A supplier of driving electronics to a large toy and model-car manufacturer needs a steering servo for 1/16 scale radio-controlled cars. It is a small position servo on a three-wire lead that turns a splined shaft to the angle the receiver commands. The supply contract is reopened every year, so output must be steady, with little hand work per unit and ordinary bought items that have more than one source.

The servo drops into an existing chassis and takes the car's own sprung servo saver, which absorbs crash shocks. It is driven outdoors in dust and light spray, but never under water. Steering moves last seconds, with long idle spells between them.

The maker has turning, milling, stamping, die casting, wire work, grinding, injection moulding with its own toolroom, and gear hobbing from module 0.3. It has regular suppliers of motors, electronics, cables, fasteners and rubber.

| Need | Target or limit |
|---|---|
| Yearly volume | 200,000 |
| Torque | 0.098 N m (1 kg at 10 mm), also at 4.8 V |
| Speed, unloaded at 6 V | 60° in 0.15 s |
| Travel | 45° each way for 1.0 to 2.0 ms pulses; at least 80° each way with wider pulses |
| Free play at the shaft | 2.5° at most |
| Supply | 4.8 to 6 V; 1.8 W nominal at stall |
| Mass with lead | 17 g |
| Chassis opening | 31 × 15 mm, with a 12 mm wide lead slot at the shaft end |
| Depth below mounting face | 22 mm |
| Room under the swinging arm | 12 mm above mounting face |
| Length over mountings | 44 mm |
| Mounting | 4.2 mm holes at 34.8 mm, each open outward through a 2.1 mm slot |
| Shaft | 5.9 mm, 46-tooth spline with 60° serrations; end 14.3 mm above mounting face; 2 mm tapping screw |
| Push when fitting the saver | 50 N |
| Lead | 200 mm or more outside the case; JR plug |
| Climate | 0 to 50 °C, dry or damp |

## Design

## What the steering asks of a small motor

One kilogram at 10 mm is 9.8 N × 0.010 m = 0.098 N m. Sixty degrees in 0.15 s is 400°/s, or 67 rpm. A brushed N20 motor runs at 8,300 rpm and stalls at 1.8 mN m and 0.3 A on 6 V, which is the 1.8 W allowed.

The reduction has to serve both ends. At 150:1 the shaft reaches 55 rpm and takes 0.18 s, which is too slow. At 80:1 and 75% efficiency, stall on 4.8 V is 1.44 × 80 × 0.75 = 86 mN m, which is too weak. I take 118:1. Stall torque is then 1.8 × 118 × 0.75 = 0.16 N m at 6 V and 0.13 N m at 4.8 V. Free speed is 8,300 / 118 = 70 rpm, which leaves about 5% for gear drag.

## Four meshes on two axles

Three meshes would need 4.9:1 each. With 8-tooth pinions of module 0.5 the wheels would be 19.6 mm across, wider than the opening. Module 0.3 would fit, but its 0.6 mm working depth would have to absorb the play of the output bearing and the swelling of a plastic wheel. A fourth mesh lets the teeth grow toward the output: 7:35 and 11:36 at module 0.3, 9:26 at 0.4 and 8:20 at 0.5.

Laid in a row, the four meshes would put the motor 27.3 mm from the output. With half a wheel and half a motor added, that is 38.7 mm, against an opening of 31. So the train folds back and forth between two axles 7.0 mm apart, and the motor stands 6.3 mm beyond the second. Output to motor is 13.3 mm. The largest wheel is 11.1 mm across, and the side walls are hollowed to about 0.7 mm beside the wheels.

## Teeth that carry the stall

The last wheel has a pitch radius of 5.0 mm, so stall puts 0.16 / 0.005 = 32 N on its teeth. With a face of 3.8 mm, module 0.5 and a form factor of 0.4, root stress is 32 / (3.8 × 0.5 × 0.4) = 42 MPa. Dry PA612 yields at about 60 MPa, a quarter less than PA6, and takes that in short stalls. Damp and warm it is weaker, so stalls at 50 °C are still to be tested, and little is left for shocks. The 8-tooth acetal pinion is worse off: a form factor near 0.28 gives 60 MPa against a yield of about 65, less when warm. So the controller must cap the stall torque from the start, not only after a second as it does now, or the teeth must grow.

Nylon and acetal alternate along the train, so no plastic gear meshes with its own kind. The output gear is PA612 and the second gear PA6; the first and third are acetal. The nylon wheels are shifted inward by more than their pinions are shifted outward, which leaves them room to grow in damp air. The motor pinion is brass: around a 1 mm shaft its wall is only 0.3 mm at the tooth roots, and it has to hold a press fit.

## One shaft for sensing, support and the second gear

The controller must know the angle of the output itself. A potentiometer set to one side would need its own gears, and their backlash would enter the reading. I put it directly under the output, where its 1.5 mm steel shaft also serves as the output's lower journal and the second gear's axle.

The upper journal is the 5.9 mm output shaft in a 1.75 mm long bore in the roof. At stall, with the arm pulling 16 N at mid-spline in the worst direction, the roof takes about 45 N, or 45 / (5.9 × 1.6) = 4.8 MPa on the length past the bore's chamfer. With the arm pulling the opposite way, the deck takes about 15 N at the lower end. Over 5 mm to the output gear that bends the steel shaft by 75 N mm; 75 / 0.33 mm³ gives some 220 to 230 MPa, so the shaft is hardened. Its driving flat covers only the top 1.5 mm and leaves it round where it bends most. The bore in the deck is closer than the potentiometer's bush, so the deck takes the side load.

The other axle is a hardened 1.2 mm pin, pressed into the deck and seated in the roof.

## A case that opens at both ends

A deep tub with a loose gear plate and a lid would take as many pieces, and add a fit between the gear centres and the walls. Instead the middle case has its gear deck moulded in. Gears go on from above; motor, potentiometer and board go in from below. The deck places all three axes, and the roof steadies the upper ends of two.

The top case carries the roof bearing and the mounting tabs. The bottom cover closes the wiring. All three are PBT with 30% glass, which takes up little water and keeps the centres steady. Four 1.4 × 22 mm screws run from the bottom, through the cover and the middle case, into the top case.

At 200,000 a year the case and the four larger gears are injection moulded. Case walls are about 1.0 mm with 0.5° of draft, and no piece needs a side slide: windows in the deck let the mould form the barbs of the potentiometer hooks. The moulded gears are fed through three pin gates each, for roundness. The steel pin is cut from wire, hardened and ground; the brass pinion is turned and hobbed.

## Electronics and the lead

The board is 12.6 × 10.8 × 0.8 mm and lies under the potentiometer, whose pins solder straight into it. It carries a microcontroller, a 3.3 V regulator and an H-bridge. Two resistors pass a third of the supply voltage to the microcontroller, 2 V at 6 V, so that it can measure the supply. Two 18 mm wires reach the motor with a service loop. Motor, potentiometer body and board are all fixed to the case, so no wire crosses a moving joint.

The lead is bought with its plug crimped on. It leaves at the lower seam between two rounded jaws 0.8 mm apart, which squeeze the 1.1 mm wires by 27%. A bead of silicone seals the exit.

## End stops

The controller works over 90° each way. A lug on the output wheel meets the ends of a track in the roof at 95°, so normal steering never reaches the stop. At full stall the lug then bears 35 N on about 0.8 mm², or 44 MPa, which it should see rarely.

## Building and opening it

Press the pin into the deck. Push in the motor with its pinion and a spot of glue, then the potentiometer until its hooks catch. Stack the first, second and third gears. Back the potentiometer with an anvil while the output gear is pressed on, since the hooks are not meant to take that force. Grease the train and fit the top case.

Solder the lead and motor wires to the board outside the case, slide the board over the potentiometer pins, and solder these and the motor tags from the open end. Program the neutral, close the cover, drive the screws, test and seal. Taking out four screws and cutting the sealant gives access later, but a new potentiometer means unsoldering the board and pulling the output gear.

## Check against the brief

- **Volume:** met in the choice of processes. The ten solder joints remain hand work or need a fixture, which is still to be settled. No second source is shown for the potentiometer with its long hardened shaft, and one must be found.
- **Torque:** met by calculation for a steering move, 0.16 N m stall at 6 V and 0.13 at 4.8 V. To spare the motor, the controller cuts the drive after a second blocked. A fixed cut to two thirds would leave 0.13 × 2/3 = 0.09 N m at 4.8 V, short of the target. So the board measures its supply voltage, and the program cuts to a mean of 4.5 V on either supply, which gives 1.8 × 118 × 0.75 × 4.5/6 = 119 mN m, or 107 at 50 °C, where the copper resists 12% more. That heats a blocked motor about a quarter more than a cut to two thirds would at 6 V, so the heat and the thin margin are to be tested with a warm motor. At about 75 °C in the copper the margin is gone, so the winding's own heat must be worked out before release.
- **Speed:** to be tested; 0.14 s before gear drag. If drag makes it too slow, the ratio must come down. Under rated torque it slows to about 0.4 s at 6 V and nearly 0.8 s at 4.8 V. That is the trade-off of so small a motor.
- **Travel:** met by the mechanism, 90° each way inside stops at 95°. The 45° per 0.5 ms of pulse is set by the controller's program and is to be tested.
- **Free play:** to be tested; about 2.2° by calculation with dry nylon, and less as it takes up moisture. The last teeth have 0.053 mm at a radius of 5.0 mm, or 0.6°. The output's bearings, with 0.08 mm of play in the roof and 0.04 in the deck, let its wheel shift 0.07 mm along the line of tooth pressure, or 0.9° at the 4.5 mm base radius. The gears before it add about 0.7°. Limits of ±0.015 mm on journal and bore can add another 0.3°, which uses up the margin. The limits on teeth and centre distance come on top; they must be added up, and tightened if the sum passes 2.5°. An output gear of PA6 would need 0.15 mm at the journal and looser teeth, and the play would be about 3°. PA612 takes up about a third of the water, so both run closer, but it costs more.
- **Supply:** met as a nominal figure. The motor takes 6 V × 0.3 A = 1.8 W at stall and the logic about 0.03 W more, so it holds only when rounded.
- **Mass:** to be tested. Bought items are 9.7 g and the made pieces about 7 g, so the margin is thin.
- **Opening:** met, 28.2 × 13.2 mm in 31 × 15, with the sealant in the lead slot.
- **Depth:** met, 19.3 mm of 22; the screw heads stand 0.1 mm below the cover.
- **Room under the arm:** met, 10.5 mm of 12 at the highest point of the case.
- **Length over mountings:** met, 40.0 mm of 44.
- **Mounting and shaft:** met, with 4.2 mm holes at 34.8, slots of 2.1, the shaft's end at 14.3, 46 teeth and a 1.7 mm core hole for the screw; the crests of the spline measure 5.86 mm, 0.04 under the nominal 5.9.
- **Fitting push:** to be tested. The potentiometer hooks take it first, 25 N each; if they give 0.1 mm, the second gear passes the rest to the deck.
- **Lead:** met, about 240 mm outside, against 200.
- **Climate:** to be tested. If the PA612 swells by 0.5%, the journal grows 0.03 mm and leaves 0.05 of its 0.08 mm play; the output wheel grows 0.03 mm in radius, where its teeth have room for 0.06. The second gear is tighter: PA6 takes up three times the water, and at 1.5% its wheel grows 0.08 mm, all the room it has. It needs a deeper shift or PA612. The seams have no gasket and the shaft no seal, so it isn't shown that dust and spray stay out, and no water rating is claimed. If a trial lets them in, the shaft or seam that leaks needs a seal.

Two further weak spots remain. There is no clutch, so the saver must give way below about 0.17 N m or teeth will yield; the buyer has yet to be asked where it does. And the running fits need ground core pins, lapped at try-out to ±0.015 mm, which is closer than general moulding.

design.py (build123d, millimetres) builds the pieces and their assembly, and ends with product, the parts list, where each made piece names the folder of its shop programs. Its other words: bodies: what moves as one, the first standing still; joins: how the copies of a body hold; joints: a tree, each at 0 in the pose drawn; flexible: thin and springy; couples: gears, screws, belts and cables; cables: drawn only; order: each copy with the way it comes from, and how far; show: about six seconds of the product at work; stands: false if it is held, hung or bolted down; mounted: what a wall, door or bench holds; part_of: the larger machine; in_place: wound, tied or threaded where it sits; yearly: how many are made in a year; spec: the ratings, loads, sizes and flows of such a product; drives: what moves each axis; tools: tool points with their payload. Part 1 of 2:

FILE: design.py
"""Three-wire 17 g steering servo for a 1/16 scale model car."""

from collections import namedtuple
from functools import cache
from math import acos, cos, degrees, pi, radians, sin, tan

from build123d import *


# x runs from the middle of the case toward the motor; heights are taken from the upper seam.
DECK_HEIGHT = 54.1

# Case
LENGTH, WIDTH, CORNER_R = 28.2, 13.2, 0.8  # at the lower seam
MIDDLE_H, COVER_H = 12.9, 6.3
DRAFT = 0.5
WALL = 1.0
SLOPE = tan(radians(DRAFT))
DECK_INSET = MIDDLE_H * SLOPE  # the draft runs on from the middle case into the top case
PLAY = 0.15  # across lips and pockets
END_PLAY = 0.2  # along the axes
CRUSH, CRUSH_R = 0.05, 0.2  # round beads in a seat, flattened this much by what it takes
HAIR = 0.05  # between faces that lie on each other
LEAD_IN = 0.3
DECK_Z, DECK_T = -0.8, 1.4  # the gear deck is sunk under the seam
UNDER_DECK = DECK_Z - DECK_T
LIP_T, LIP_H, LIP_BEAD_PITCH = 0.8, 0.5, 19.6  # locating lip round the deck
LAP_T, LAP_H = 0.4, 0.6  # half lap at the lower seam
RIB_T = 1.0
GATE_BOSS_X, GATE_BOSS_D = 9.9, 2.0  # on the deck, beyond the wheels

# Top case
ROOF_Z, ROOF_CHAMFER, LOW_ROOF_Z = 10.1, 0.8, 7.3
STEP_X, STEP_R = 0.0, 0.5
SHOULDER_X, SHOULDER_END_Z, EDGE_R = 4.6, 5.3, 0.25
PANEL_X0, PANEL_X1, PANEL_W, PANEL_END_BEVEL, PANEL_SIDE_BEVEL = 4.3, 11.9, 11.4, 1.3, 0.5
PANEL_RIM, PANEL_DEPTH = 0.35, 0.35
DIMPLE_D, DIMPLE_DEPTH, DIMPLE_PIP_D = 2.4, 0.15, 0.8
TOWER_R, TOWER_BLEND, PIP_D, PIP_H, PIP_DIMPLE_D = 3.75, 0.3, 2.5, 0.4, 1.2
RING_D, RING_H = 8.4, 0.2
TAB_SPAN, TAB_T, TAB_EDGE_R = 40.0, 1.7, 0.15
MOUNT_PITCH, MOUNT_D, MOUNT_SLOT = 34.8, 4.2, 2.1
SCALLOP_R = 5.8  # the side walls make room for the wheels

# Bottom cover and case screws
NOTCH, NOTCH_H = 3.4, 0.9
SCREW_INSET = 1.6
SCREW_D, SCREW_L, SCREW_PITCH = 1.4, 22, 0.45
HEAD_D, HEAD_H = 2.4, 1.0
SCREW_HOLE_D, PILOT_D, PILOT_DEPTH, PILOT_DEEP = 1.6, 1.15, 4.4, 8.3
SCREWS = [(sx * (LENGTH / 2 - SCREW_INSET), sy * (WIDTH / 2 - SCREW_INSET)) for sx in (-1, 1) for sy in (-1, 1)]
SCREW_Z = -MIDDLE_H - COVER_H + NOTCH_H

# Gear train, 118:1, greased. Shifts, the pinion's addendum and the dedendum are in modules
# The two nylon wheels are drawn dry, as moulded; their deeper shifts leave room to swell in damp air
# The motor pinion has the finest module that can be hobbed
Mesh = namedtuple("Mesh", "module pinion wheel pressure_angle pinion_shift wheel_shift addendum dedendum face")
MESHES = [
    Mesh(0.3, 7, 35, 20, 0.4, -0.4, 0.9, 1.25, 0.8),
    Mesh(0.3, 11, 36, 20, 0.25, -0.55, 0.95, 1.25, 1.1),
    Mesh(0.4, 9, 26, 25, 0.2, -0.2, 0.95, 1.15, 1.9),
    Mesh(0.5, 8, 20, 25, 0.1, -0.15, 1.0, 1.15, 3.8),
]
BACKLASH = 0.03  # half off each gear
RATIOS = [mesh.wheel / mesh.pinion for mesh in MESHES]
AXLE_CENTRES, MOTOR_CENTRES = 7.0, 6.3
OUTPUT_X = -6.8
PIN_X = OUTPUT_X + AXLE_CENTRES
MOTOR_X = PIN_X + MOTOR_CENTRES
PAD_D, PAD_H, BOSS_D = 2.8, 0.3, 3.6  # thrust pad and bearing boss on the deck
WHEEL_GAP, GEAR_FLOAT = 0.4, 0.15  # between wheels that pass over each other; end float on each axle
HUB_D, HUB_H = 2.6, 0.1  # thrust face on top of each pinion
GEAR_Z = [DECK_Z + PAD_H + sum(mesh.face + WHEEL_GAP for mesh in MESHES[:k]) for k in range(4)]  # underside of each gear
CEILING_Z = GEAR_Z[3] + MESHES[3].face + HUB_H + GEAR_FLOAT
GEAR_TOP = [GEAR_Z[2], GEAR_Z[3] - GEAR_FLOAT, CEILING_Z - GEAR_FLOAT]
# Bores, seats and the journal are formed by ground pins and inserts, lapped at the tool's try-out to hold +-0.015;
# the bore in the roof leaves the nylon journal room to swell
BORE_PLAY, JOURNAL_PLAY, SEAT_PLAY, BORE_CHAMFER = 0.04, 0.08, 0.02, 0.15
PIN_D, PIN_L, PIN_Z, PIN_CHAMFER, PIN_PRESS = 1.2, 11.5, -1.8, 0.15, 0.015
PINION_L, PINION_BORE = 1.8, 0.985  # the bore is the middle of 0.98 H7
GATES, GATE_D, GATE_CIRCLE_R, GATE_WELL_D, GATE_WELL_DEPTH = 3, 0.6, 2.6, 1.3, 0.15  # pin gates break off in wells under each wheel
GREASE_W, GREASE_T = 4.6, 0.1

# Output shaft: 5.9 mm 46-tooth servo spline with 60 degree serrations, and a core hole for the 2 mm tapping screw of the horn
SHAFT_D, SHAFT_TOP, SHAFT_ROUND = 5.9, 14.3, 0.6
SPLINE_TEETH, SPLINE_DEPTH, SPLINE_LAND, SPLINE_L, SPLINE_RELIEF = 46, 0.25, 0.05, 3.9, 0.02
HORN_HOLE_D, HORN_HOLE_DEPTH, HORN_SINK_D = 1.7, 5.0, 3.0
COLLAR_D, LUG_R, LUG_ANGLE, HARD_STOP, TRACK_Z = 7.4, 5.3, 30, 95, 9.3  # bearing collar and stop lug
POCKET_INNER_D, POCKET_OUTER_D, POCKET_DEPTH, SPOKE_W = 4.2, 6.4, 2.4, 1.6
SOCKET_DEPTH, SOCKET_PRESS, KEY_PRESS = 4.0, 0.015, 0.04  # at stall the socket bears 73 N mm of tilt, at 25 MPa
TRAVEL = 90

# Motor, size N20
MOTOR_D, MOTOR_FLATS, MOTOR_L, MOTOR_Z = 12, 10, 15, UNDER_DECK
MOTOR_BOSS_D, MOTOR_BOSS_H, MOTOR_TAIL_H = 4, 1.0, 0.7
MOTOR_SHAFT_D, MOTOR_SHAFT_L = 1.0, 3.0
PINION_Z = MOTOR_Z + MOTOR_SHAFT_L - PINION_L  # pressed on flush with the shaft's end
ARMATURE_D, ARMATURE_L, COMMUTATOR_D, AIR_GAP, MOTOR_END_T = 7.0, 9.0, 2.2, 0.25, 1.0
MOTOR_TAG_X, MOTOR_TAG_Y, MOTOR_RIB_PITCH = -2.0, 3.4, 4.4
TAG_L, TAG_W, TAG_H = 1.4, 0.9, 0.5

# Potentiometer and its hooks
# Its steel shaft is the lower journal of the output: it runs in the deck, and is round where it bends most (220 MPa at stall).
POT_D, POT_FLATS, POT_H, POT_Z = 9.5, 7.3, 5.0, -2.5
POT_BUSH_D, POT_BUSH_H, POT_BUSH_PLAY, POT_SEAT_D = 3.0, 0.7, 0.1, 6.0
POT_SHAFT_D, POT_SHAFT_FLAT, POT_FLAT_L = 1.5, 1.15, 1.5
POT_SHAFT_TOP = GEAR_Z[3] + SOCKET_DEPTH  # the floor of the socket stops on it
POT_PIN_X, POT_PIN_PITCH, POT_PIN_D, POT_PIN_L = 3.8, 2.0, 0.5, 4.5
HOOK_W, HOOK_T, BARB, BARB_H, WINDOW_W = 3.0, 0.7, 0.3, 1.2, 1.0  # the hook's width at its root, the window's at the barb
SHUT_OFF = 3  # draft of the hooks' edges and of the windows, where the halves of the mould shut on each other
KEY_PITCH, KEY_H = 5.4, 3.0  # ribs that key the flats and run on as ledges for the board

# Control board
BOARD_L, BOARD_W, BOARD_T, BOARD_X, BOARD_Z = 12.6, 10.8, 0.8, -6.6, -11.0
BOARD_GAP, LEDGE_Y = 0.15, 4.6
LEAD_HOLES = [(-3.5, y) for y in (1.5, 0, -1.5)]  # ground, supply, signal
POT_HOLES = [(OUTPUT_X + POT_PIN_X - BOARD_X, k * POT_PIN_PITCH) for k in (1, 0, -1)]  # ground, wiper, 3.3 V
MOTOR_HOLES = [(5.2, y) for y in (MOTOR_TAG_Y, -MOTOR_TAG_Y)]
LEAD_HOLE_D, POT_HOLE_D, WIRE_HOLE_D = 0.7, 0.8, 0.5

# Lead, sealant and JR servo plug (2.54 pitch, for 0.64 square pins)
LEAD_D, LEAD_PITCH, LEAD_SPANS = 1.1, 1.15, 16
CORE_D, STRIPPED = 0.4, 0.7  # 28 AWG
WIRE_D, WIRE_BEND = 0.6, 2.0  # motor wires
EXIT_W, EXIT_H, EXIT_Z = 3.7, 1.8, -12.7
JAW_GAP, JAW_SPRING = 0.8, 0.04  # the rounded edges of the notch squeeze the lead by 27 %; its dents spring back this much
LEAD_BOW = (-11.5, -12.9)  # x, z of the slack bow between the board and the jaws
LEAD_GRIP = (2, 7)  # the stretch that passes the jaws, measured from the board
BEAD_H = 1.2
BEAD = [(2.4, 1.6), (0.8, 1.7), (-1.5, 1.4), (-3.0, 0.7), (-3.8, -0.3), (-5.3, -1.0), (-4.2, -1.9), (-3.2, -2.8),
        (-1.4, -2.8), (0.1, -2.6), (2.1, -2.2), (3.4, -1.5), (3.7, -0.5), (3.0, 0.7)]
PLUG_L, PLUG_W, PLUG_T, PLUG_KEY = 14.2, 7.8, 2.7, 0.5
PLUG_COLLAR_L, PLUG_COLLAR_W, PLUG_PITCH = 4.9, 8.3, 2.54
CAVITY, PLUG_NOSE, PIN_ENTRY = 1.8, 0.7, 1.0
LATCH_X0, LATCH_X1, WINDOW_X1, LATCH_W = 5.6, 8.6, 10.6, 1.2
CONTACT_BOX, CONTACT_T, CRIMP_X, CRIMP_L = 1.6, 0.2, 1.0, 2.0
PLUG_AT = Location((-33.4, -5.0, -41.0), (-34, -6.5, 157))
# Each station: x, y, z of the red wire, then heading and rise of the way across to the brown one
LEAD = [
    (-16.2, 0.2, -14.1, 117, 20), (-17.8, 0.3, -16.1, -178, 25), (-19.0, 1.0, -18.3, -111, -10), (-20.7, 1.8, -20.2, -31, -40),
    (-22.5, 1.8, -21.8, 66, -50), (-24.1, 0.8, -23.5, 118, -23), (-25.4, -1.2, -25.1, 148, 5), (-27.0, -3.3, -28.2, 165, 18),
    (-28.9, -5.5, -32.2, -177, 24), (-31.3, -8.8, -38.0, -172, 23), (-32.3, -13.9, -43.9, -145, 32), (-30.3, -20.3, -48.4, -122, 44),
    (-25.6, -26.2, -51.5, -116, 45), (-19.1, -30.8, -52.6, -119, 57), (-11.6, -33.0, -50.8, -127, 51), (-5.7, -30.8, -45.9, -127, 44),
    (-3.6, -25.6, -40.2, -138, 40), (-5.4, -18.8, -36.4, -136, 48), (-9.7, -12.0, -35.0, -131, 60), (-15.3, -6.2, -34.7, -128, 71),
    (-22.7, -3.0, -35.0, -118, 77), (-30.3, -4.8, -36.2, -96, 71), (-35.6, -10.5, -38.4, -65, 55), (-37.3, -17.4, -42.3, -74, 59),
    (-36.2, -24.3, -46.2, -79, 62), (-31.0, -29.7, -49.3, -89, 59), (-23.4, -32.3, -50.2, -106, 56), (-15.8, -31.1, -48.6, -94, 59),
    (-9.6, -26.6, -45.8, -84, 55), (-5.2, -20.9, -42.0, -89, 52), (-4.1, -15.0, -36.8, -95, 46), (-8.8, -10.2, -32.5, -105, 35),
    (-16.1, -7.4, -31.7, -110, 32), (-22.4, -6.1, -34.2, -123, 32), (-27.2, -5.1, -37.8, -124, 34),
]
LEAD_FAN = [1.4, 2.1]  # pitch of the wires at the last stations, where they part toward the plug

UP = (Align.CENTER, Align.CENTER, Align.MIN)
DOWN = (Align.CENTER, Align.CENTER, Align.MAX)


def polar(radius, angle):
    return radius * cos(radians(angle)), radius * sin(radians(angle))


def level(z):
    return Plane.XY.offset(z)


def outline(inset=0.0, z=0.0):
    """The outside of the case in plan, inset from its size at the lower seam."""
    with BuildSketch(level(z)) as plan:
        RectangleRounded(LENGTH - 2 * inset, WIDTH - 2 * inset, max(CORNER_R - inset, 0.3))
    return plan.sketch


def inside(inset, post_inset, z):
    """The inside of the case in plan: four screw posts fill its corners"""
    post = 4 * SCREW_INSET + 2 * post_inset
    with BuildSketch(level(z)) as plan:
        Rectangle(LENGTH - 2 * (WALL + inset), WIDTH - 2 * (WALL + inset))
        with GridLocations(LENGTH, WIDTH, 2, 2):
            RectangleRounded(post, post, SCREW_INSET + post_inset, mode=Mode.SUBTRACT)
    return plan.sketch


def room(z, depth, inset=0.0):
    """The two ends of the drafted hollow of a case piece that is open at z"""
    lean = abs(depth) * SLOPE
    return [inside(inset, 0, z), inside(inset + lean, lean, z + depth)]


def ribs(x, pitch, edge_y, z, back_y=WIDTH / 2 - WALL / 2):
    """Pairs of ribs that stand out of the two side walls as far as edge_y"""
    with BuildSketch(level(z)) as plan:
        with Locations((x, 0)), GridLocations(pitch, edge_y + back_y, 2 if pitch else 1, 2):
            Rectangle(RIB_T, back_y - edge_y)
    return plan.sketch


def sector(radius, half_angle, z, x=0.0):
    """A slice of a circle about (x, 0) that opens toward the cable end."""
    with BuildSketch(Plane((x, 0, z))) as plan:
        with BuildLine():
            arc = CenterArc((0, 0), radius, 180 - half_angle, 2 * half_angle)
            Polyline(arc @ 1, (0, 0), arc @ 0)
        make_face()
    return plan.sketch


def crush_seat(diameter, z, x):
    """A bore with three crush beads that centre a pilot"""
    with BuildSketch(Plane((x, 0, z))) as plan:
        Circle((diameter + PLAY) / 2)
        with PolarLocations(diameter / 2 - CRUSH + CRUSH_R, 3):
            Circle(CRUSH_R, mode=Mode.SUBTRACT)
    return plan.sketch


def cable_notch(x, z):
    """The notch through the end wall whose outer face lies at x; its rounded edges are the jaws of the cable grip"""
    with BuildPart() as notch:
        with BuildSketch(Plane.XZ):
            with Locations((x + WALL / 2, z)):
                Rectangle(2 * WALL, EXIT_H)
                with GridLocations(0, JAW_GAP + WALL, 1, 2):
                    Circle(WALL / 2, mode=Mode.SUBTRACT)
        extrude(amount=EXIT_W / 2, both=True)
    return notch.part


def teeth(mesh, count, shift, addendum, z):
    """Involute spur teeth with round roots; one tooth lies on +x."""
    module, alpha, thinning = mesh.module, radians(mesh.pressure_angle), BACKLASH / 2 / mesh.module
    pitch_r = module * count / 2
    base_r, tip_r, root_r = pitch_r * cos(alpha), pitch_r + module * (addendum + shift), pitch_r - module * (mesh.dedendum - shift)
    start_r = max(base_r, root_r + 0.25 * module)

    def half_tooth(r):
        roll = acos(base_r / r)
        return degrees((pi / 2 + 2 * shift * tan(alpha) - thinning) / count + tan(alpha) - alpha - tan(roll) + roll)

    radii = [start_r + (tip_r - start_r) * (k / 4) ** 1.5 for k in range(5)]
    step = 360 / count
    with BuildSketch(level(z)) as plan:
        with BuildLine():
            for angle in (k * step for k in range(count)):
                rising = [polar(r, angle - half_tooth(r)) for r in radii]
                falling = [polar(r, angle + half_tooth(r)) for r in reversed(radii)]
                Spline(rising)
                ThreePointArc(rising[-1], polar(tip_r, angle), falling[0])
                Spline(falling)
                ThreePointArc(falling[-1], polar(root_r, angle + step / 2), polar(start_r, angle + step - half_tooth(start_r)))
        make_face()
    return plan.sketch


def pinion_teeth(mesh, z):
    return teeth(mesh, mesh.pinion, mesh.pinion_shift, mesh.addendum, z)


def wheel_teeth(mesh):
    """A gap lies on +x, to take the tooth of the pinion."""
    return teeth(mesh, mesh.wheel, mesh.wheel_shift, 1, 0).rotate(Axis.Z, 180 / mesh.wheel)


def gate_wells():
    """The wells in the underside of a wheel, clear of its bore and thrust face, each round the stump of a gate"""
    with BuildPart() as wells:
        with PolarLocations(GATE_CIRCLE_R, GATES):
            Cone(GATE_WELL_D / 2, GATE_WELL_D / 2 - GATE_WELL_DEPTH, GATE_WELL_DEPTH, align=UP)
            with Locations((0, 0, GATE_WELL_DEPTH)):
                Cylinder(GATE_D / 2, GATE_WELL_DEPTH / 2, align=DOWN, mode=Mode.SUBTRACT)
    return wells.part


def serrations():
    """The section of the spline: straight flanks, with a land on each crest and in each root."""
    step, crest_r = 360 / SPLINE_TEETH, SHAFT_D / 2 - SPLINE_RELIEF
    root_r, land = crest_r - SPLINE_DEPTH, degrees(SPLINE_LAND / 2 / crest_r)
    tooth = [(crest_r, -land), (crest_r, land), (root_r, step / 2 - land), (root_r, step / 2 + land)]
    with BuildSketch() as plan:
        Polygon(*[polar(r, k * step + angle) for k in range(SPLINE_TEETH) for r, angle in tooth], align=None)
    return plan.sketch


def flatted(diameter, across, z):
    """A round shaft's section with one flat."""
    with BuildSketch(level(z)) as plan:
        Circle(diameter / 2)
        with Locations((across - diameter / 2, 0)):
            Rectangle(diameter, diameter, align=(Align.MIN, Align.CENTER), mode=Mode.SUBTRACT)
    return plan.sketch


def shoulder_z(x):
    """Height of the sloping shoulders of the low roof."""
    return LOW_ROOF_Z + (SHOULDER_END_Z - LOW_ROOF_Z) * (x - SHOULDER_X) / (LENGTH / 2 - SHOULDER_X)


def gear_room():
    """The hollow of the top case"""
    high, stops, low = TRACK_Z, CEILING_Z, LOW_ROOF_Z - PANEL_DEPTH - WALL
    with BuildPart() as walls:
        loft(room(0, ROOF_Z, DECK_INSET), ruled=True)
        with Locations((OUTPUT_X, 0), (PIN_X, 0)):
            Cone(SCALLOP_R, SCALLOP_R - ROOF_Z * SLOPE, ROOF_Z, align=UP)
    with BuildPart() as hollow:
        # ceilings: high over the output, low over the motor, raised again under the panel
        with BuildSketch(Plane.XZ):
            Polygon((-LENGTH / 2, 0), (LENGTH / 2, 0), (LENGTH / 2, SHOULDER_END_Z - WALL), (SHOULDER_X + 1.5, low),
                    (STEP_X - WALL, low), (STEP_X - WALL - 0.05, stops), (-LENGTH / 2, stops), align=None)
        extrude(amount=WIDTH / 2, both=True)
        with BuildSketch():
            with Locations(((PANEL_X0 + PANEL_X1) / 2, 0)):
                RectangleRounded(PANEL_X1 - PANEL_X0 - 1.2 * WALL, PANEL_W - 1.6 * WALL, CORNER_R)
        extrude(amount=low, taper=DRAFT)
        with BuildSketch():
            with Locations((PIN_X, 0)):
                Circle(TOWER_R - 0.9 * WALL)
        extrude(amount=stops, taper=DRAFT)
        # track of the stop lug round the bearing collar; its two end faces are the hard stops
        with BuildSketch(level(stops)):
            add(sector(LUG_R + END_PLAY, HARD_STOP + LUG_ANGLE / 2, 0, OUTPUT_X))
            with Locations((OUTPUT_X, 0)):
                Circle(COLLAR_D / 2, mode=Mode.SUBTRACT)
        extrude(amount=high - stops)
        add(walls.part, mode=Mode.INTERSECT)
    return hollow.part


@cache
def make_top_case():
    eaves = ROOF_Z - ROOF_CHAMFER
    hollow = gear_room()
    with BuildPart() as case:
        extrude(outline(DECK_INSET), eaves, taper=DRAFT)
        # step down to the low roof, and its sloping shoulders
        with BuildSketch(Plane.XZ):
            Polygon((STEP_X, LOW_ROOF_Z), (SHOULDER_X, LOW_ROOF_Z), (LENGTH / 2, SHOULDER_END_Z), (LENGTH / 2, ROOF_Z),
                    (STEP_X - (ROOF_Z - LOW_ROOF_Z) * SLOPE, ROOF_Z), align=None)
        extrude(amount=WIDTH, both=True, mode=Mode.SUBTRACT)
        fillet([e for e in case.edges() if abs(e.center().X - STEP_X) < 0.1 and LOW_ROOF_Z + 0.5 < e.center().Z < eaves - 0.5], STEP_R)
        fillet([e for e in case.edges() if e.center().X > SHOULDER_X + 1 and e.center().Z > SHOULDER_END_Z - 0.1], EDGE_R)
        # chamfered high roof
        top = case.faces().sort_by(Axis.Z)[-1]
        size = top.bounding_box().size
        with BuildSketch(level(ROOF_Z), mode=Mode.PRIVATE) as roof:
            with Locations((top.bounding_box().center().X, 0)):
                RectangleRounded(size.X - 2 * ROOF_CHAMFER, size.Y - 2 * ROOF_CHAMFER, 0.3)
        loft([top, roof.sketch.face()], ruled=True)
        # round tower over the last pinion, with the pip that covers the pin's seat
        with BuildSketch(Plane.XZ):
            with Locations((PIN_X, 0)):
                Polygon((0, LOW_ROOF_Z), (TOWER_R, LOW_ROOF_Z), (TOWER_R - (eaves - LOW_ROOF_Z) * SLOPE, eaves),
                        (TOWER_R - ROOF_CHAMFER, ROOF_Z), (0, ROOF_Z), align=None)
        revolve(axis=Axis((PIN_X, 0, 0), (0, 0, 1)))
        fillet([e for e in case.edges() if abs(e.center().X - STEP_X) < ROOF_CHAMFER and TOWER_R - ROOF_CHAMFER < abs(e.center().Y) < TOWER_R
                and e.bounding_box().size.Z > ROOF_CHAMFER / 2], TOWER_BLEND)
        with Locations((PIN_X, 0, ROOF_Z)):
            Cylinder(PIP_D / 2, PIP_H, align=UP)
        fillet(case.faces().sort_by(Axis.Z)[-1].edges(), EDGE_R)
        with Locations((PIN_X, 0, ROOF_Z + PIP_H)):
            Cone(PIP_DIMPLE_D / 2 - 2 * DIMPLE_DEPTH, PIP_DIMPLE_D / 2, DIMPLE_DEPTH, align=DOWN, mode=Mode.SUBTRACT)
        with Locations((OUTPUT_X, 0, ROOF_Z)):
            Cone(RING_D / 2, RING_D / 2 - RING_H / 2, RING_H, align=UP)
        # bevelled panel with its rimmed recess and dimple
        panel_l, panel_x = PANEL_X1 - PANEL_X0, (PANEL_X0 + PANEL_X1) / 2
        with BuildSketch(level(SHOULDER_END_Z)):
            with Locations((panel_x + PANEL_END_BEVEL / 2, 0)):
                RectangleRounded(panel_l + PANEL_END_BEVEL, PANEL_W + 2 * PANEL_SIDE_BEVEL, EDGE_R)
        with BuildSketch(level(LOW_ROOF_Z)):
            with Locations((panel_x, 0)):
                RectangleRounded(panel_l, PANEL_W, EDGE_R)
        loft(ruled=True)
        with BuildSketch(level(LOW_ROOF_Z)):
            with Locations((panel_x, 0)):
                RectangleRounded(panel_l - 2 * PANEL_RIM, PANEL_W - 2 * PANEL_RIM, EDGE_R)
        extrude(amount=-PANEL_DEPTH, mode=Mode.SUBTRACT)
        with Locations((panel_x, 0, LOW_ROOF_Z - PANEL_DEPTH)):
            Cone(DIMPLE_D / 2 - 2 * DIMPLE_DEPTH, DIMPLE_D / 2, DIMPLE_DEPTH, align=DOWN, mode=Mode.SUBTRACT)
            Cylinder(DIMPLE_PIP_D / 2, DIMPLE_DEPTH, align=DOWN)
        # slotted mounting tabs
        with BuildPart() as tabs:
            with BuildSketch():
                RectangleRounded(TAB_SPAN, WIDTH - 2 * DECK_INSET, CORNER_R)
            extrude(amount=TAB_T, taper=DRAFT)
            with BuildSketch():
                with GridLocations(MOUNT_PITCH, 0, 2, 1):
                    Circle(MOUNT_D / 2)
                with GridLocations(TAB_SPAN, 0, 2, 1):
                    Rectangle(TAB_SPAN - MOUNT_PITCH, MOUNT_SLOT)
            extrude(amount=TAB_T, mode=Mode.SUBTRACT)
            fillet([e for e in tabs.edges() if abs(e.center().Z - TAB_T / 2) < 0.1 and abs(abs(e.center().Y) - MOUNT_SLOT / 2) < 0.1], EDGE_R)
            fillet(tabs.faces().sort_by(Axis.Z)[-1].edges(), TAB_EDGE_R)
        # gear room, output bearing, pin seat and screw pilots
        add(hollow, mode=Mode.SUBTRACT)
        for x, radius, top in ((OUTPUT_X, (SHAFT_D + JOURNAL_PLAY) / 2, ROOF_Z + RING_H), (PIN_X, (PIN_D + SEAT_PLAY) / 2, PIN_Z + PIN_L + END_PLAY)):
            with Locations((x, 0, CEILING_Z)):
                Cylinder(radius, top - CEILING_Z, align=UP, mode=Mode.SUBTRACT)
                Cone(radius + BORE_CHAMFER, radius, BORE_CHAMFER, align=UP, mode=Mode.SUBTRACT)
        for x, y in SCREWS:
            depth = PILOT_DEEP if x < 0 else PILOT_DEPTH
            with Locations((x, y, 0)):
                Cone(PILOT_D / 2, PILOT_D / 2 - depth * SLOPE, depth, align=UP, mode=Mode.SUBTRACT)
                Cone(SCREW_D / 2 + HAIR, PILOT_D / 2 - HAIR, LEAD_IN, align=UP, mode=Mode.SUBTRACT)
    return case.part


def bearing_boss(z):
    """The boss round the potentiometer shaft in plan, cut back where the first wheel passes"""
    with BuildSketch(level(z)) as plan:
        with Locations((OUTPUT_X, 0)):
            Circle(BOSS_D / 2)
        with Locations((PIN_X, 0)):
            Circle(AXLE_CENTRES - PAD_D / 2, mode=Mode.SUBTRACT)
    return plan.sketch


def hook_windows():
    """The two windows in the deck through which the barbs of the hooks are moulded"""
    face_y, catch_z, lean = (POT_FLATS + PLAY) / 2, POT_Z - POT_H - HAIR, tan(radians(SHUT_OFF))
    with BuildPart() as windows:
        with BuildSketch(Plane.YZ.offset(OUTPUT_X)):
            Polygon((face_y - WINDOW_W, catch_z), (face_y, catch_z), (face_y - catch_z * SLOPE, 0),
                    (face_y - WINDOW_W + catch_z * lean, 0), align=None)
            mirror(about=Plane.YZ)
        extrude(amount=HOOK_W, both=True)
        with BuildSketch():
            with Locations((OUTPUT_X, 0)):
                Rectangle(HOOK_W - 2 * UNDER_DECK * lean, WIDTH)
        extrude(amount=catch_z, taper=SHUT_OFF, mode=Mode.INTERSECT)
    return windows.part


@cache
def make_middle_case():
    windows = hook_windows()
    with BuildPart() as case:
        extrude(outline(z=-MIDDLE_H), MIDDLE_H, taper=DRAFT)
        # all that follows is inside
        loft(room(-MIDDLE_H, MIDDLE_H + UNDER_DECK), ruled=True, mode=Mode.SUBTRACT)
        # locating lip, broken where the first wheel turns; its six beads centre the top case
        with BuildSketch():
            add(inside(DECK_INSET + PLAY / 2, PLAY / 2, 0))
            with Locations((PIN_X, 0)):
                Rectangle(1.5 * SCALLOP_R, WIDTH, mode=Mode.SUBTRACT)
        extrude(amount=LIP_H)
        bead_inset = WALL + DECK_INSET + CRUSH_R - CRUSH
        for grid in (GridLocations(LIP_BEAD_PITCH, WIDTH - 2 * bead_inset, 2, 2), GridLocations(LENGTH - 2 * bead_inset, 0, 2, 1)):
            with grid:
                Cone(CRUSH_R, CRUSH_R - CRUSH, LIP_H, align=UP)
        # sunk deck, with the pad of the first gear, the bearing boss of the output's lower journal, and the gate boss
        with BuildSketch(level(DECK_Z)):
            add(inside(DECK_INSET + PLAY / 2 + LIP_T, PLAY / 2 + LIP_T, 0))
            with Locations((PIN_X, 0)):
                Circle(SCALLOP_R - END_PLAY / 2)
        extrude(amount=LIP_H - DECK_Z, mode=Mode.SUBTRACT)
        with Locations((PIN_X, 0, DECK_Z)):
            Cylinder(PAD_D / 2, PAD_H, align=UP)
        extrude(bearing_boss(DECK_Z), GEAR_Z[1] - DECK_Z)
        with Locations((GATE_BOSS_X, 0, DECK_Z)):
            Cone(GATE_BOSS_D / 2, GATE_BOSS_D / 2 - LEAD_IN, GEAR_Z[1] - DECK_Z, align=UP)
        # seat of the potentiometer under the deck
        with Locations((OUTPUT_X, 0, POT_Z)):
            Cylinder(POT_SEAT_D / 2, UNDER_DECK - POT_Z, align=UP)
        # ribs that hold the motor's flats, and stop the board
        extrude(ribs(MOTOR_X, MOTOR_RIB_PITCH, (MOTOR_FLATS + PLAY) / 2, UNDER_DECK), BOARD_Z - UNDER_DECK, taper=DRAFT)
        extrude(ribs(BOARD_X + (BOARD_L + RIB_T) / 2 + BOARD_GAP, 0, LEDGE_Y - 0.3, UNDER_DECK), BOARD_Z - UNDER_DECK, taper=DRAFT)
        # ledges for the board; near the deck they key the potentiometer, and their beads take up its play
        extrude(ribs(OUTPUT_X, KEY_PITCH, LEDGE_Y, UNDER_DECK), BOARD_Z + BOARD_T - UNDER_DECK, taper=DRAFT)
        extrude(ribs(OUTPUT_X, KEY_PITCH, (POT_FLATS + PLAY) / 2, UNDER_DECK), -KEY_H, taper=DRAFT)
        with Locations((OUTPUT_X, 0, UNDER_DECK)), GridLocations(KEY_PITCH, POT_FLATS + 2 * (CRUSH_R - CRUSH), 2, 2):
            Cylinder(CRUSH_R, KEY_H, align=DOWN)
        # snap hooks for the potentiometer
        face_y, catch_z = (POT_FLATS + PLAY) / 2, POT_Z - POT_H - HAIR
        barb_y, back_y, tip_z = POT_FLATS / 2 - BARB, face_y + HOOK_T, catch_z - BARB_H
        with BuildPart() as hooks:
            with BuildSketch(Plane.YZ.offset(OUTPUT_X)):
                Polygon((barb_y, UNDER_DECK), (barb_y, catch_z - 0.2), (face_y + 0.2, tip_z), (back_y, tip_z),
                        (back_y - (tip_z - UNDER_DECK) * SLOPE, UNDER_DECK), align=None)
                mirror(about=Plane.YZ)
            extrude(amount=HOOK_W, both=True)
            with BuildSketch(level(UNDER_DECK)):
                with Locations((OUTPUT_X, 0)):
                    Rectangle(HOOK_W, WIDTH)
            extrude(amount=tip_z - UNDER_DECK, taper=SHUT_OFF, mode=Mode.INTERSECT)
        add(windows, mode=Mode.SUBTRACT)
        # pilot of the motor
        extrude(crush_seat(MOTOR_BOSS_D, MOTOR_Z, MOTOR_X), DECK_T, mode=Mode.SUBTRACT)
        with Locations((MOTOR_X, 0, MOTOR_Z)):
            Cone(MOTOR_BOSS_D / 2 + LEAD_IN, MOTOR_BOSS_D / 2 - 2 * CRUSH, LEAD_IN, align=UP, mode=Mode.SUBTRACT)
        # the shaft's bore is closer than the potentiometer's own bush, so that the deck takes the side load
        bush_r, bore_r = (POT_BUSH_D + PLAY) / 2, (POT_SHAFT_D + BORE_PLAY) / 2
        for radius, z, top in ((bush_r, POT_Z, POT_Z + POT_BUSH_H + HAIR), (bore_r, POT_Z + POT_BUSH_H + HAIR, GEAR_Z[1])):
            with Locations((OUTPUT_X, 0, z)):
                Cylinder(radius, top - z, align=UP, mode=Mode.SUBTRACT)
                Cone(radius + LEAD_IN, radius, LEAD_IN, align=UP, mode=Mode.SUBTRACT)
        # press seat of the pin
        seat_r = (PIN_D - PIN_PRESS) / 2
        with Locations((PIN_X, 0, GEAR_Z[0])):
            Cylinder(seat_r, GEAR_Z[0] - PIN_Z, align=DOWN, mode=Mode.SUBTRACT)
            Cone(seat_r, seat_r + BORE_CHAMFER, BORE_CHAMFER, align=DOWN, mode=Mode.SUBTRACT)
        # screw holes, rebate for the cover's lap, cable notch
        with Locations(*[(x, y, -MIDDLE_H) for x, y in SCREWS]):
            Cone(SCREW_HOLE_D / 2 + DECK_INSET, SCREW_HOLE_D / 2, MIDDLE_H, align=UP, mode=Mode.SUBTRACT)
        with BuildSketch(level(-MIDDLE_H)):
            Rectangle(LENGTH - 4 * SCREW_INSET, WIDTH - 2 * (WALL - LAP_T) + PLAY)
            Rectangle(LENGTH - 2 * (WALL - LAP_T) + PLAY, WIDTH - 4 * SCREW_INSET)
            with Locations((-LENGTH / 2, 0)):
                Rectangle(4 * WALL, EXIT_W - PLAY, mode=Mode.SUBTRACT)
        extrude(amount=LAP_H + END_PLAY, mode=Mode.SUBTRACT)
        add(cable_notch(-LENGTH / 2, EXIT_Z), mode=Mode.SUBTRACT)
    return case.part


@cache
def make_bottom_cover():
    """Its origin lies in the lower seam."""
    inner_y, floor = WIDTH / 2 - WALL, WALL - COVER_H
    under_motor = MOTOR_Z - MOTOR_L - END_PLAY + MIDDLE_H - floor
    with BuildPart() as cover:
        extrude(outline(), -COVER_H, taper=DRAFT)
        fillet(cover.edges().group_by(Axis.Z)[0], EDGE_R)
        # half lap along the four walls
        with BuildSketch():
            Rectangle(LENGTH - 4 * SCREW_INSET - 2 * PLAY, 2 * (inner_y + LAP_T))
            Rectangle(LENGTH - 2 * (WALL - LAP_T), WIDTH - 4 * SCREW_INSET - 2 * PLAY)
        extrude(amount=LAP_H)
        loft(room(LAP_H, floor - LAP_H), ruled=True, mode=Mode.SUBTRACT)
        # the floor rises over the corner notches, and backs the motor
        with BuildSketch(level(floor)):
            with GridLocations(LENGTH, WIDTH, 2, 2):
                RectangleRounded(2 * (NOTCH + 0.8 * WALL), 2 * (NOTCH + 0.8 * WALL), NOTCH - SCREW_INSET + 0.8 * WALL)
            Rectangle(LENGTH - WALL, WIDTH - WALL, mode=Mode.INTERSECT)
        extrude(amount=under_motor)
        with Locations((MOTOR_X, 0, floor)):
            Cylinder(MOTOR_BOSS_D / 2, under_motor - MOTOR_TAIL_H, align=UP)
        # posts that keep the board under its ledges
        for back_y, top in ((inner_y + LAP_T / 2, LAP_H), (inner_y - PLAY, BOARD_Z + MIDDLE_H - END_PLAY)):
            extrude(ribs(OUTPUT_X, KEY_PITCH, LEDGE_Y, floor, back_y), top - floor, taper=DRAFT)
        # corner notches for the screw heads
        with BuildSketch(level(-COVER_H)):
            with GridLocations(LENGTH, WIDTH, 2, 2):
                RectangleRounded(2 * NOTCH, 2 * NOTCH, NOTCH - SCREW_INSET)
        extrude(amount=NOTCH_H, mode=Mode.SUBTRACT)
        with Locations(*SCREWS):
            Cone(SCREW_HOLE_D / 2, SCREW_HOLE_D / 2 + COVER_H * SLOPE, COVER_H, align=DOWN, mode=Mode.SUBTRACT)
        add(cable_notch(-LENGTH / 2, EXIT_Z + MIDDLE_H), mode=Mode.SUBTRACT)
    return cover.part


def compound_gear(stage, shaft_d):
    """Wheel of one mesh and pinion of the next, free on their shaft; the origin lies under the wheel"""
    face, height, bore_r = MESHES[stage].face, GEAR_TOP[stage] - GEAR_Z[stage], (shaft_d + BORE_PLAY) / 2
    wells = gate_wells()
    with BuildPart() as gear:
        extrude(wheel_teeth(MESHES[stage]), face)
        extrude(pinion_teeth(MESHES[stage + 1], face), height - face - HUB_H)
        with Locations((0, 0, height)):
            Cylinder(HUB_D / 2, HUB_H, align=DOWN)
        Cylinder(bore_r, height, align=UP, mode=Mode.SUBTRACT)
        Cone(bore_r + BORE_CHAMFER, bore_r, BORE_CHAMFER, align=UP, mode=Mode.SUBTRACT)
        add(wells, mode=Mode.SUBTRACT)
    return gear.part


@cache
def make_first_gear():
    return compound_gear(0, PIN_D)


@cache
def make_second_gear():
    return compound_gear(1, POT_SHAFT_D)


@cache
def make_third_gear():
    return compound_gear(2, PIN_D)


@cache
def make_output_gear():
    """The origin lies under the wheel."""
    wheel_top, top = MESHES[3].face, SHAFT_TOP - GEAR_Z[3]
    socket_d, key_z = POT_SHAFT_D - SOCKET_PRESS, SOCKET_DEPTH - POT_FLAT_L + END_PLAY
    wells = gate_wells()
    with BuildPart() as gear:
        # journal and serrated end
        with Locations((0, 0, wheel_top)):
            Cylinder(SHAFT_D / 2, top - wheel_top, align=UP)
        fillet(gear.edges().group_by(Axis.Z)[-1], SHAFT_ROUND)
        with BuildSketch(level(top - SPLINE_L)):
            Circle(SHAFT_D)
            add(serrations(), mode=Mode.SUBTRACT)
        extrude(amount=SPLINE_L, mode=Mode.SUBTRACT)
        with Locations((0, 0, top)):
            Cone(HORN_HOLE_D / 2 - HORN_HOLE_DEPTH * SLOPE, HORN_HOLE_D / 2, HORN_HOLE_DEPTH, align=DOWN, mode=Mode.SUBTRACT)
            Cone(HORN_HOLE_D / 2 - HAIR, HORN_SINK_D / 2, SHAFT_ROUND, align=DOWN, mode=Mode.SUBTRACT)
        # wheel with thrust collar and stop lug, cored from below between the spokes that carry its gates
        extrude(wheel_teeth(MESHES[3]), wheel_top)
        with Locations((0, 0, wheel_top)):
            Cylinder(COLLAR_D / 2, HUB_H, align=UP)
        with BuildSketch(level(wheel_top)):
            add(sector(LUG_R, LUG_ANGLE / 2, 0))
            Circle(COLLAR_D / 2 + PLAY, mode=Mode.SUBTRACT)
        extrude(amount=TRACK_Z - END_PLAY - GEAR_Z[3] - wheel_top)
        with BuildSketch():
            Circle(POCKET_OUTER_D / 2)
            Circle(POCKET_INNER_D / 2, mode=Mode.SUBTRACT)
            with PolarLocations(GATE_CIRCLE_R, GATES):
                Rectangle(POCKET_INNER_D, SPOKE_W, mode=Mode.SUBTRACT)
        extrude(amount=POCKET_DEPTH, mode=Mode.SUBTRACT)
        add(wells, mode=Mode.SUBTRACT)
        # the socket grips the potentiometer shaft all round, and keys on the flat at its tip
        Cylinder(socket_d / 2, key_z, align=UP, mode=Mode.SUBTRACT)
        extrude(flatted(socket_d, POT_SHAFT_FLAT - KEY_PRESS, key_z), SOCKET_DEPTH - key_z, mode=Mode.SUBTRACT)
        Cone(socket_d / 2 + BORE_CHAMFER, socket_d / 2, BORE_CHAMFER, align=UP, mode=Mode.SUBTRACT)
    return gear.part


@cache
def make_motor_pinion():
    """Pressed onto the motor shaft"""
    with BuildPart() as pinion:
        extrude(pinion_teeth(MESHES[0], 0), PINION_L)
        Cylinder(PINION_BORE / 2, PINION_L, align=UP, mode=Mode.SUBTRACT)
    return pinion.part


@cache
def make_gear_pin():
    """Axle of the first and the third gear"""
    with BuildPart() as pin:
        Cylinder(PIN_D / 2, PIN_L, align=UP)
        chamfer(pin.edges().filter_by(GeomType.CIRCLE), PIN_CHAMFER)
    return pin.part


@cache
def make_control_board():
    """Notched for two screw posts, with plated holes for five wires and the pins of the potentiometer"""
    notch = 2 * SCREW_INSET + BOARD_GAP
    with BuildPart() as board:
        with BuildSketch():
            Rectangle(BOARD_L, BOARD_W)
            with Locations(*[(-LENGTH / 2 - BOARD_X, side * WIDTH / 2) for side in (-1, 1)]):
                RectangleRounded(2 * notch, 2 * notch, notch - SCREW_INSET, mode=Mode.SUBTRACT)
            for holes, diameter in ((LEAD_HOLES, LEAD_HOLE_D), (POT_HOLES, POT_HOLE_D), (MOTOR_HOLES, WIRE_HOLE_D)):
                with Locations(*holes):
                    Circle(diameter / 2, mode=Mode.SUBTRACT)
        extrude(amount=BOARD_T)
    return board.part


def two_flats(diameter, across):
    with BuildSketch() as plan:
        Circle(diameter / 2)
        Rectangle(diameter, across, mode=Mode.INTERSECT)
    return plan.sketch


@cache
def make_motor():
    """Can with its magnets, bosses and solder tags; the origin lies in the front face"""
    with BuildPart() as motor:
        extrude(two_flats(MOTOR_D, MOTOR_FLATS), -MOTOR_L)
        fillet(motor.edges().group_by(Axis.Z)[-1], 0.5)
        Cylinder(MOTOR_BOSS_D / 2, MOTOR_BOSS_H, align=UP)
        with Locations((0, 0, -MOTOR_L)):
            Cylinder(MOTOR_BOSS_D / 2, MOTOR_TAIL_H, align=DOWN)
            with Locations((MOTOR_TAG_X, MOTOR_TAG_Y), (MOTOR_TAG_X, -MOTOR_TAG_Y)):
                Box(TAG_L, TAG_W, TAG_H, align=DOWN)
        with Locations((0, 0, -MOTOR_END_T)):
            Cylinder(ARMATURE_D / 2 + AIR_GAP, MOTOR_L - 2 * MOTOR_END_T, align=DOWN, mode=Mode.SUBTRACT)
        with Locations((0, 0, MOTOR_BOSS_H)):
            Cylinder((MOTOR_SHAFT_D + HAIR) / 2, MOTOR_BOSS_H + MOTOR_L, align=DOWN, mode=Mode.SUBTRACT)
    return motor.part


@cache
def make_motor_rotor():
    """Three-pole armature, commutator and shaft"""
    with BuildPart() as rotor:
        with Locations((0, 0, -MOTOR_L)):
            Cylinder(MOTOR_SHAFT_D / 2, MOTOR_L + MOTOR_SHAFT_L, align=UP)
        chamfer(rotor.edges().group_by(Axis.Z)[-1], 0.1)
        with Locations((0, 0, -MOTOR_END_T - 2 * HAIR)):
            Cylinder(COMMUTATOR_D / 2, MOTOR_L - 2 * (MOTOR_END_T + 2 * HAIR), align=DOWN)
        with BuildSketch(level(-MOTOR_END_T - 0.5)):
            Circle(ARMATURE_D / 2)
            with PolarLocations(ARMATURE_D / 2, 3):
                Rectangle(ARMATURE_D / 2, 1.0, mode=Mode.SUBTRACT)
        extrude(amount=-ARMATURE_L)
    return rotor.part


@cache
def make_potentiometer():
    """Body, bush and three pointed pins for the board; the origin lies in the front face"""
    with BuildPart() as pot:
        extrude(two_flats(POT_D, POT_FLATS), -POT_H)
        chamfer(pot.edges().group_by(Axis.Z)[-1], LEAD_IN)
        Cylinder(POT_BUSH_D / 2, POT_BUSH_H, align=UP)
        with Locations((POT_PIN_X, 0, -POT_H)), GridLocations(0, POT_PIN_PITCH, 1, 3):
            Cylinder(POT_PIN_D / 2, POT_PIN_L, align=DOWN)
        chamfer(pot.edges().group_by(Axis.Z)[0], BORE_CHAMFER)
        with Locations((0, 0, WALL - POT_H)):
            Cylinder((POT_SHAFT_D + POT_BUSH_PLAY) / 2, POT_H + POT_BUSH_H, align=UP, mode=Mode.SUBTRACT)
    return pot.part


@cache
def make_potentiometer_shaft():
    """Axle of the second gear; its flat keys into the output gear"""
    flat_z = POT_SHAFT_TOP - POT_FLAT_L - POT_Z
    with BuildPart() as shaft:
        with Locations((0, 0, flat_z)):
            Cylinder(POT_SHAFT_D / 2, flat_z + POT_H - WALL, align=DOWN)
        extrude(flatted(POT_SHAFT_D, POT_SHAFT_FLAT, flat_z), POT_FLAT_L)
        chamfer(shaft.edges().group_by(Axis.Z)[-1], BORE_CHAMFER)
    return shaft.part


@cache
def make_grease():
    boss = bearing_boss(0)
    with BuildPart() as film:
        with BuildSketch():
            with Locations((OUTPUT_X + AXLE_CENTRES / 2, 0)):
                SlotCenterToCenter(AXLE_CENTRES, GREASE_W)
            with Locations((PIN_X, 0)):
                Circle(PAD_D / 2, mode=Mode.SUBTRACT)
            add(boss, mode=Mode.SUBTRACT)
        extrude(amount=GREASE_T)
    return film.part


@cache
def make_case_screw():
    """Pan head with a cross recess; the shank points to -z."""
    with BuildPart() as screw:
        Cylinder(HEAD_D / 2, HEAD_H, align=UP)
        fillet(screw.edges().group_by(Axis.Z)[-1], 0.4)
        Cylinder(SCREW_D / 2, SCREW_L, align=DOWN)
        chamfer(screw.edges().group_by(Axis.Z)[0], 0.4)
        for plane in (Plane.XZ, Plane.YZ):
            with BuildSketch(plane):
                Polygon((-0.7, HEAD_H), (-0.2, 0.2), (0.2, 0.2), (0.7, HEAD_H), align=None)
            extrude(amount=0.17, both=True, mode=Mode.SUBTRACT)
    return screw.part

@cache
def make_plug_housing():
    """JR servo socket housing; x runs from the wire end to the tip."""
    along = (Align.MIN, Align.CENTER, Align.CENTER)
    with BuildPart() as plug:
        Box(PLUG_L, PLUG_W, PLUG_T, align=along)
        chamfer(plug.edges().filter_by(Axis.X).group_by(Axis.Z)[-1], PLUG_KEY)
        Box(PLUG_COLLAR_L, PLUG_COLLAR_W, PLUG_T, align=along)
        with GridLocations(0, PLUG_PITCH, 1, 3):
            Box(PLUG_L - PLUG_NOSE, CAVITY, CAVITY, align=along, mode=Mode.SUBTRACT)
            Box(PLUG_L, PIN_ENTRY, PIN_ENTRY, align=along, mode=Mode.SUBTRACT)
        # lead-ins for the pins
        with BuildSketch(Plane.YZ.offset(PLUG_L)):
            with GridLocations(PLUG_PITCH, 0, 3, 1):
                Rectangle(CAVITY, CAVITY)
        extrude(amount=(PIN_ENTRY - CAVITY) / 2, taper=45, mode=Mode.SUBTRACT)
        # windows, and the latches that catch behind the contacts
        with BuildSketch(level(-PLUG_T / 2)):
            with GridLocations(0, PLUG_PITCH, 1, 3), Locations((LATCH_X0, 0)):
                Rectangle(WINDOW_X1 - LATCH_X0, CAVITY, align=along[:2])
                Rectangle(LATCH_X1 - LATCH_X0, LATCH_W, align=along[:2], mode=Mode.SUBTRACT)
        extrude(amount=PLUG_T / 2, mode=Mode.SUBTRACT)
        with BuildSketch(*[Plane.XZ.offset(k * PLUG_PITCH) for k in (-1, 0, 1)]):
            Polygon((LATCH_X1 - 1.5, -CAVITY / 2), (LATCH_X1, -CAVITY / 2), (LATCH_X1, 0.45 - CAVITY / 2), align=None)
        extrude(amount=LATCH_W / 2, both=True)
    return plug.part


@cache
def make_plug_contact():
    """Crimp socket: box, spine, wire crimp and insulation crimp"""
    along, box_x = (Align.MIN, Align.CENTER, Align.CENTER), LATCH_X1 + HAIR
    box_l, mouth = PLUG_L - PLUG_NOSE - box_x, CONTACT_BOX - 2 * CONTACT_T
    with BuildPart() as contact:
        with Locations((box_x, 0, 0)):
            Box(box_l, CONTACT_BOX, CONTACT_BOX, align=along)
            Box(box_l, mouth, mouth, align=along, mode=Mode.SUBTRACT)
        with Locations((CRIMP_X, 0, (CONTACT_BOX - CONTACT_T) / 2)):
            Box(box_x - CRIMP_X, PIN_ENTRY, CONTACT_T, align=along)
        with BuildSketch(Plane.YZ.offset(CRIMP_X)):
            RectangleRounded(CONTACT_BOX, CONTACT_BOX, 0.5)
            Circle(mouth / 2, mode=Mode.SUBTRACT)
        extrude(amount=CRIMP_L)
        with BuildSketch(Plane.YZ.offset(CRIMP_X + CRIMP_L + 0.5)):
            with Locations((0, 0.2)):
                RectangleRounded(mouth, PIN_ENTRY, 0.3)
        extrude(amount=CRIMP_L)
    return contact.part


@cache
def lead_path(k):
    """Centre line of one wire of the lead, from the board to its contact; k: 1 brown, 0 red, -1 orange."""
    hole_x, hole_y = LEAD_HOLES[1 - k]
    points = [Vector(BOARD_X + hole_x, hole_y, BOARD_Z), Vector(LEAD_BOW[0], (hole_y + k * LEAD_PITCH) / 2, LEAD_BOW[1]),
              Vector(WALL / 2 - LENGTH / 2, k * LEAD_PITCH, EXIT_Z)]
    for (x, y, z, heading, rise), pitch in zip(LEAD, [LEAD_PITCH] * (len(LEAD) - len(LEAD_FAN)) + LEAD_FAN):
        middle, across = Vector(x, y, z), Vector(*polar(cos(radians(rise)), heading), sin(radians(rise)))
        if k:
            way = lead_path(0).tangent_at(middle)
            across = (across - way * across.dot(way)).normalized()
        points.append(middle + across * k * pitch)
    points += [(PLUG_AT * Pos(x, k * PLUG_PITCH, 0)).position for x in (0, CRIMP_X + CRIMP_L + 0.5)]
    return Edge.make_spline(points, [Vector(0, 0, -1), (points[-1] - points[-2]).normalized()], scale=False)


def lead_wire(k):
    path = lead_path(k)
    start = STRIPPED / path.length
    places = [start, *(distance / path.length for distance in LEAD_GRIP), *(i / LEAD_SPANS for i in range(1, LEAD_SPANS + 1))]
    with BuildPart() as wire:
        with BuildSketch(Plane(path @ start, z_dir=path % start)):
            Circle(LEAD_D / 2)
            Circle(CORE_D / 2 + HAIR, mode=Mode.SUBTRACT)
        sweep(path=Wire([path.trim(a, b) for a, b in zip(places, places[1:])]), clean=False)
        with BuildSketch(Plane.XZ):
            with Locations((WALL / 2 - LENGTH / 2, EXIT_Z)), GridLocations(0, JAW_GAP + WALL, 1, 2):
                Circle(WALL / 2 - JAW_SPRING)
        extrude(amount=EXIT_W / 2, both=True, clean=False, mode=Mode.SUBTRACT)
    return wire.part


@cache
def make_brown_wire():
    return lead_wire(1)


@cache
def make_red_wire():
    return lead_wire(0)


@cache
def make_orange_wire():
    return lead_wire(-1)


@cache
def make_sealant():
    """The bead of silicone round the lead; its origin lies in the lower seam, on the end wall."""
    origin = Vector(-LENGTH / 2, 0, -MIDDLE_H)
    wires = [lead_path(k).moved(Pos(-origin)) for k in (1, 0, -1)]
    with BuildPart() as bead:
        for height, size in ((0, 1), (0.5, 0.9), (0.85, 0.68), (1, 0.42)):
            with BuildSketch(Plane.YZ.offset(-height * BEAD_H)):
                with BuildLine():
                    Spline([(y * size, (z + 0.5) * size - 0.5) for y, z in BEAD], periodic=True)
                make_face()
        loft()
        for distance in range(4, 9):
            brown, red, orange = (wire.position_at(distance, position_mode=PositionMode.LENGTH) for wire in wires)
            way = wires[1].tangent_at(distance, position_mode=PositionMode.LENGTH)
            across = (brown - orange) - way * (brown - orange).dot(way)
            with BuildSketch(Plane(red, across, way)):
                SlotOverall(across.length + LEAD_D + 0.15, LEAD_D + 0.15)
        loft(mode=Mode.SUBTRACT)
    return bead.part


if __name__ == "__main__":
    def place(x, y, z, turn=0):
        return Location((x, y, DECK_HEIGHT + z), (0, 0, turn))

    plug_at = place(0, 0, 0) * PLUG_AT
    assembly = Compound(children=[
        place(0, 0, 0) * make_middle_case(),  # Middle case-1
        place(0, 0, 0) * make_top_case(),  # Top case-1
        place(0, 0, -MIDDLE_H) * make_bottom_cover(),  # Bottom cover-1
        *[place(x, y, SCREW_Z) * Rot(180, 0, 0) * make_case_screw() for x, y in SCREWS],  # Case screw
        place(OUTPUT_X, 0, GEAR_Z[3]) * make_output_gear(),  # Output gear-1
        place(PIN_X, 0, GEAR_Z[2], 180) * make_third_gear(),  # Third gear-1
        place(OUTPUT_X, 0, GEAR_Z[1]) * make_second_gear(),  # Second gear-1
        place(PIN_X, 0, GEAR_Z[0], 180) * make_first_gear(),  # First gear-1
        place(PIN_X, 0, PIN_Z) * make_gear_pin(),  # Gear pin-1
        place(0, 0, DECK_Z) * make_grease(),  # Grease-1
        place(MOTOR_X, 0, PINION_Z) * make_motor_pinion(),  # Motor pinion-1
        place(MOTOR_X, 0, MOTOR_Z) * make_motor(),  # Motor-1
        place(MOTOR_X, 0, MOTOR_Z) * make_motor_rotor(),  # Motor rotor-1
        place(OUTPUT_X, 0, POT_Z) * make_potentiometer(),  # Potentiometer-1
        place(OUTPUT_X, 0, POT_Z) * make_potentiometer_shaft(),  # Potentiometer shaft-1
        place(BOARD_X, 0, BOARD_Z) * make_control_board(),  # Control board-1
        place(-LENGTH / 2, 0, -MIDDLE_H) * make_sealant(),  # Sealant-1
        place(0, 0, 0) * make_brown_wire(),  # Brown wire-1
        place(0, 0, 0) * make_red_wire(),  # Red wire-1
        place(0, 0, 0) * make_orange_wire(),  # Orange wire-1
        plug_at * make_plug_housing(),  # Plug housing-1
        *[plug_at * Pos(0, k * PLUG_PITCH, 0) * make_plug_contact() for k in (1, 0, -1)],  # Plug contact
    ])


def at(x, y, z):
    return [x, y, DECK_HEIGHT + z]


def lead_core(k):
    """The copper core inside one wire of the ribbon, from the board to its crimp."""
    path = lead_path(k)
    steps = round(path.length / 2.5)
    return {"d": CORE_D, "finish": "copper",
            "through": [["case", at(*path.position_at(i / steps)), list(path.tangent_at(i / steps))] for i in range(steps + 1)]}


def motor_wire(hole):
    """From a solder tag along the floor, round a service loop, and up into its hole; 18 long, so that it is soldered with the board in place."""
    x, y, z = BOARD_X + hole[0], hole[1], MOTOR_Z - MOTOR_L - TAG_H
    stations = [
        (MOTOR_X + MOTOR_TAG_X - TAG_L / 2, z, [-1, 0, 0]), (x - WIRE_BEND, z, [-1, 0, 0]), (x - 2 * WIRE_BEND, z + WIRE_BEND, [0, 0, 1]),
        (x - WIRE_BEND, z + 2 * WIRE_BEND, [1, 0, 0]), (x, z + 3 * WIRE_BEND, [0, 0, 1]), (x, BOARD_Z, [0, 0, 1])]
    return {"d": WIRE_D, "finish": "white plastic", "through": [["case", at(along, y, height), way] for along, height, way in stations]}


def hinge(name, x, z, **more):
    return {"name": name, "type": "hinge", "on": "case", "moves": name, "at": at(x, 0, z), "axis": [0, 0, 1], **more}


MOTOR = "brushed DC motor N20, 6 V, 8300 rpm, stall 1.8 mN m at 0.3 A"
POT = "servo potentiometer 5k linear, 270 deg, 9.5 mm, board pins, 1.5 mm flatted shaft of hardened stainless steel"
PLUG = "servo lead, 250 mm PVC ribbon cable 3 x 28 AWG with crimped JR plug"
CASE = {"material": "PBT-GF30", "finish": "#333231 plastic"}
ABOVE, BELOW = [0, 0, 1], [0, 0, -1]
RATED_NM, STALL_NM, SPEED = 0.098, 0.16, 400
ARM, FITTING_PUSH = 10, 50  # radius at which 1 kg is rated; newtons with which the arm is pushed onto the spline

product = {
    "name": "17 g three-wire steering servo",
    "yearly": 200000,
    "pieces": {
        "Top case": {"folder": "top_case", **CASE},
        "Middle case": {"folder": "middle_case", **CASE},
        "Bottom cover": {"folder": "bottom_cover", **CASE},
        "Output gear": {"folder": "output_gear", "material": "PA612", "finish": "#e6e0b8 plastic"},
        "Third gear": {"folder": "third_gear", "material": "acetal (POM)", "finish": "white plastic"},
        "Second gear": {"folder": "second_gear", "material": "PA6", "finish": "#e6e0b8 plastic"},
        "First gear": {"folder": "first_gear", "material": "acetal (POM)", "finish": "white plastic"},
        "Motor pinion": {"folder": "motor_pinion", "material": "brass C360", "finish": "brass"},
        "Gear pin": {"folder": "gear_pin", "material": "stainless steel 420", "finish": "stainless steel"},
        "Control board": {"folder": "control_board", "material": "FR4", "finish": "green plastic"},
        "Motor": {"bought": MOTOR, "material": "steel", "finish": "zinc steel", "grams": 4.4},
        "Motor rotor": {"bought": MOTOR, "material": "steel", "finish": "steel", "grams": 1.1},
        "Potentiometer": {"bought": POT, "material": "PBT-GF30", "finish": "#2f8a4a plastic", "grams": 0.85},
        "Potentiometer shaft": {"bought": POT, "material": "stainless steel 420", "finish": "stainless steel", "grams": 0.2},
        "Case screw": {"bought": "pan head tapping screw for plastics 1.4 x 22, cross recess", "material": "steel", "finish": "blackened steel", "grams": 0.28,
                       "threads": [{"male": True, "d": SCREW_D, "pitch": -SCREW_PITCH, "from": [0, 0, 6 - SCREW_L], "to": [0, 0, -SCREW_L]}]},
        "Grease": {"bought": "silicone grease for plastic gears, on all teeth, bores and journals", "material": "silicone", "finish": "#f4f1e4 rubber", "grams": 0.02},
        "Sealant": {"bought": "RTV silicone sealant, white", "material": "silicone", "finish": "#f2ecea rubber", "grams": 0.04},
        "Brown wire": {"bought": PLUG, "material": "PVC", "finish": "#8f5a4a plastic", "grams": 0.5, "flexible": True},
        "Red wire": {"bought": PLUG, "material": "PVC", "finish": "#f24a38 plastic", "grams": 0.5, "flexible": True},
        "Orange wire": {"bought": PLUG, "material": "PVC", "finish": "#fbb01c plastic", "grams": 0.5, "flexible": True},
        "Plug housing": {"bought": PLUG, "material": "PA6", "finish": "#333436 plastic", "grams": 0.2},
        "Plug contact": {"bought": PLUG, "material": "phosphor bronze", "finish": "gold", "grams": 0.08},
    },
    "bodies": {
        "case": ["Middle case-1"],
        "output": ["Output gear-1", "Potentiometer shaft-1"],
        "third gear": ["Third gear-1"],
        "second gear": ["Second gear-1"],
        "first gear": ["First gear-1"],
        "rotor": ["Motor rotor-1", "Motor pinion-1"],
    },
    "joins": [
        ["Motor pinion-1", "Motor rotor-1", "press"],
        ["Output gear-1", "Potentiometer shaft-1", "press"],
        ["Gear pin-1", "Middle case-1", "press"],
        ["Motor-1", "Middle case-1", "glue"],
        ["Potentiometer-1", "Middle case-1", "snap"],
        ["Potentiometer-1", "Control board-1", "solder"],
        *[[f"{colour} wire-1", "Bottom cover-1", "clamp"] for colour in ("Brown", "Red", "Orange")],
    ],
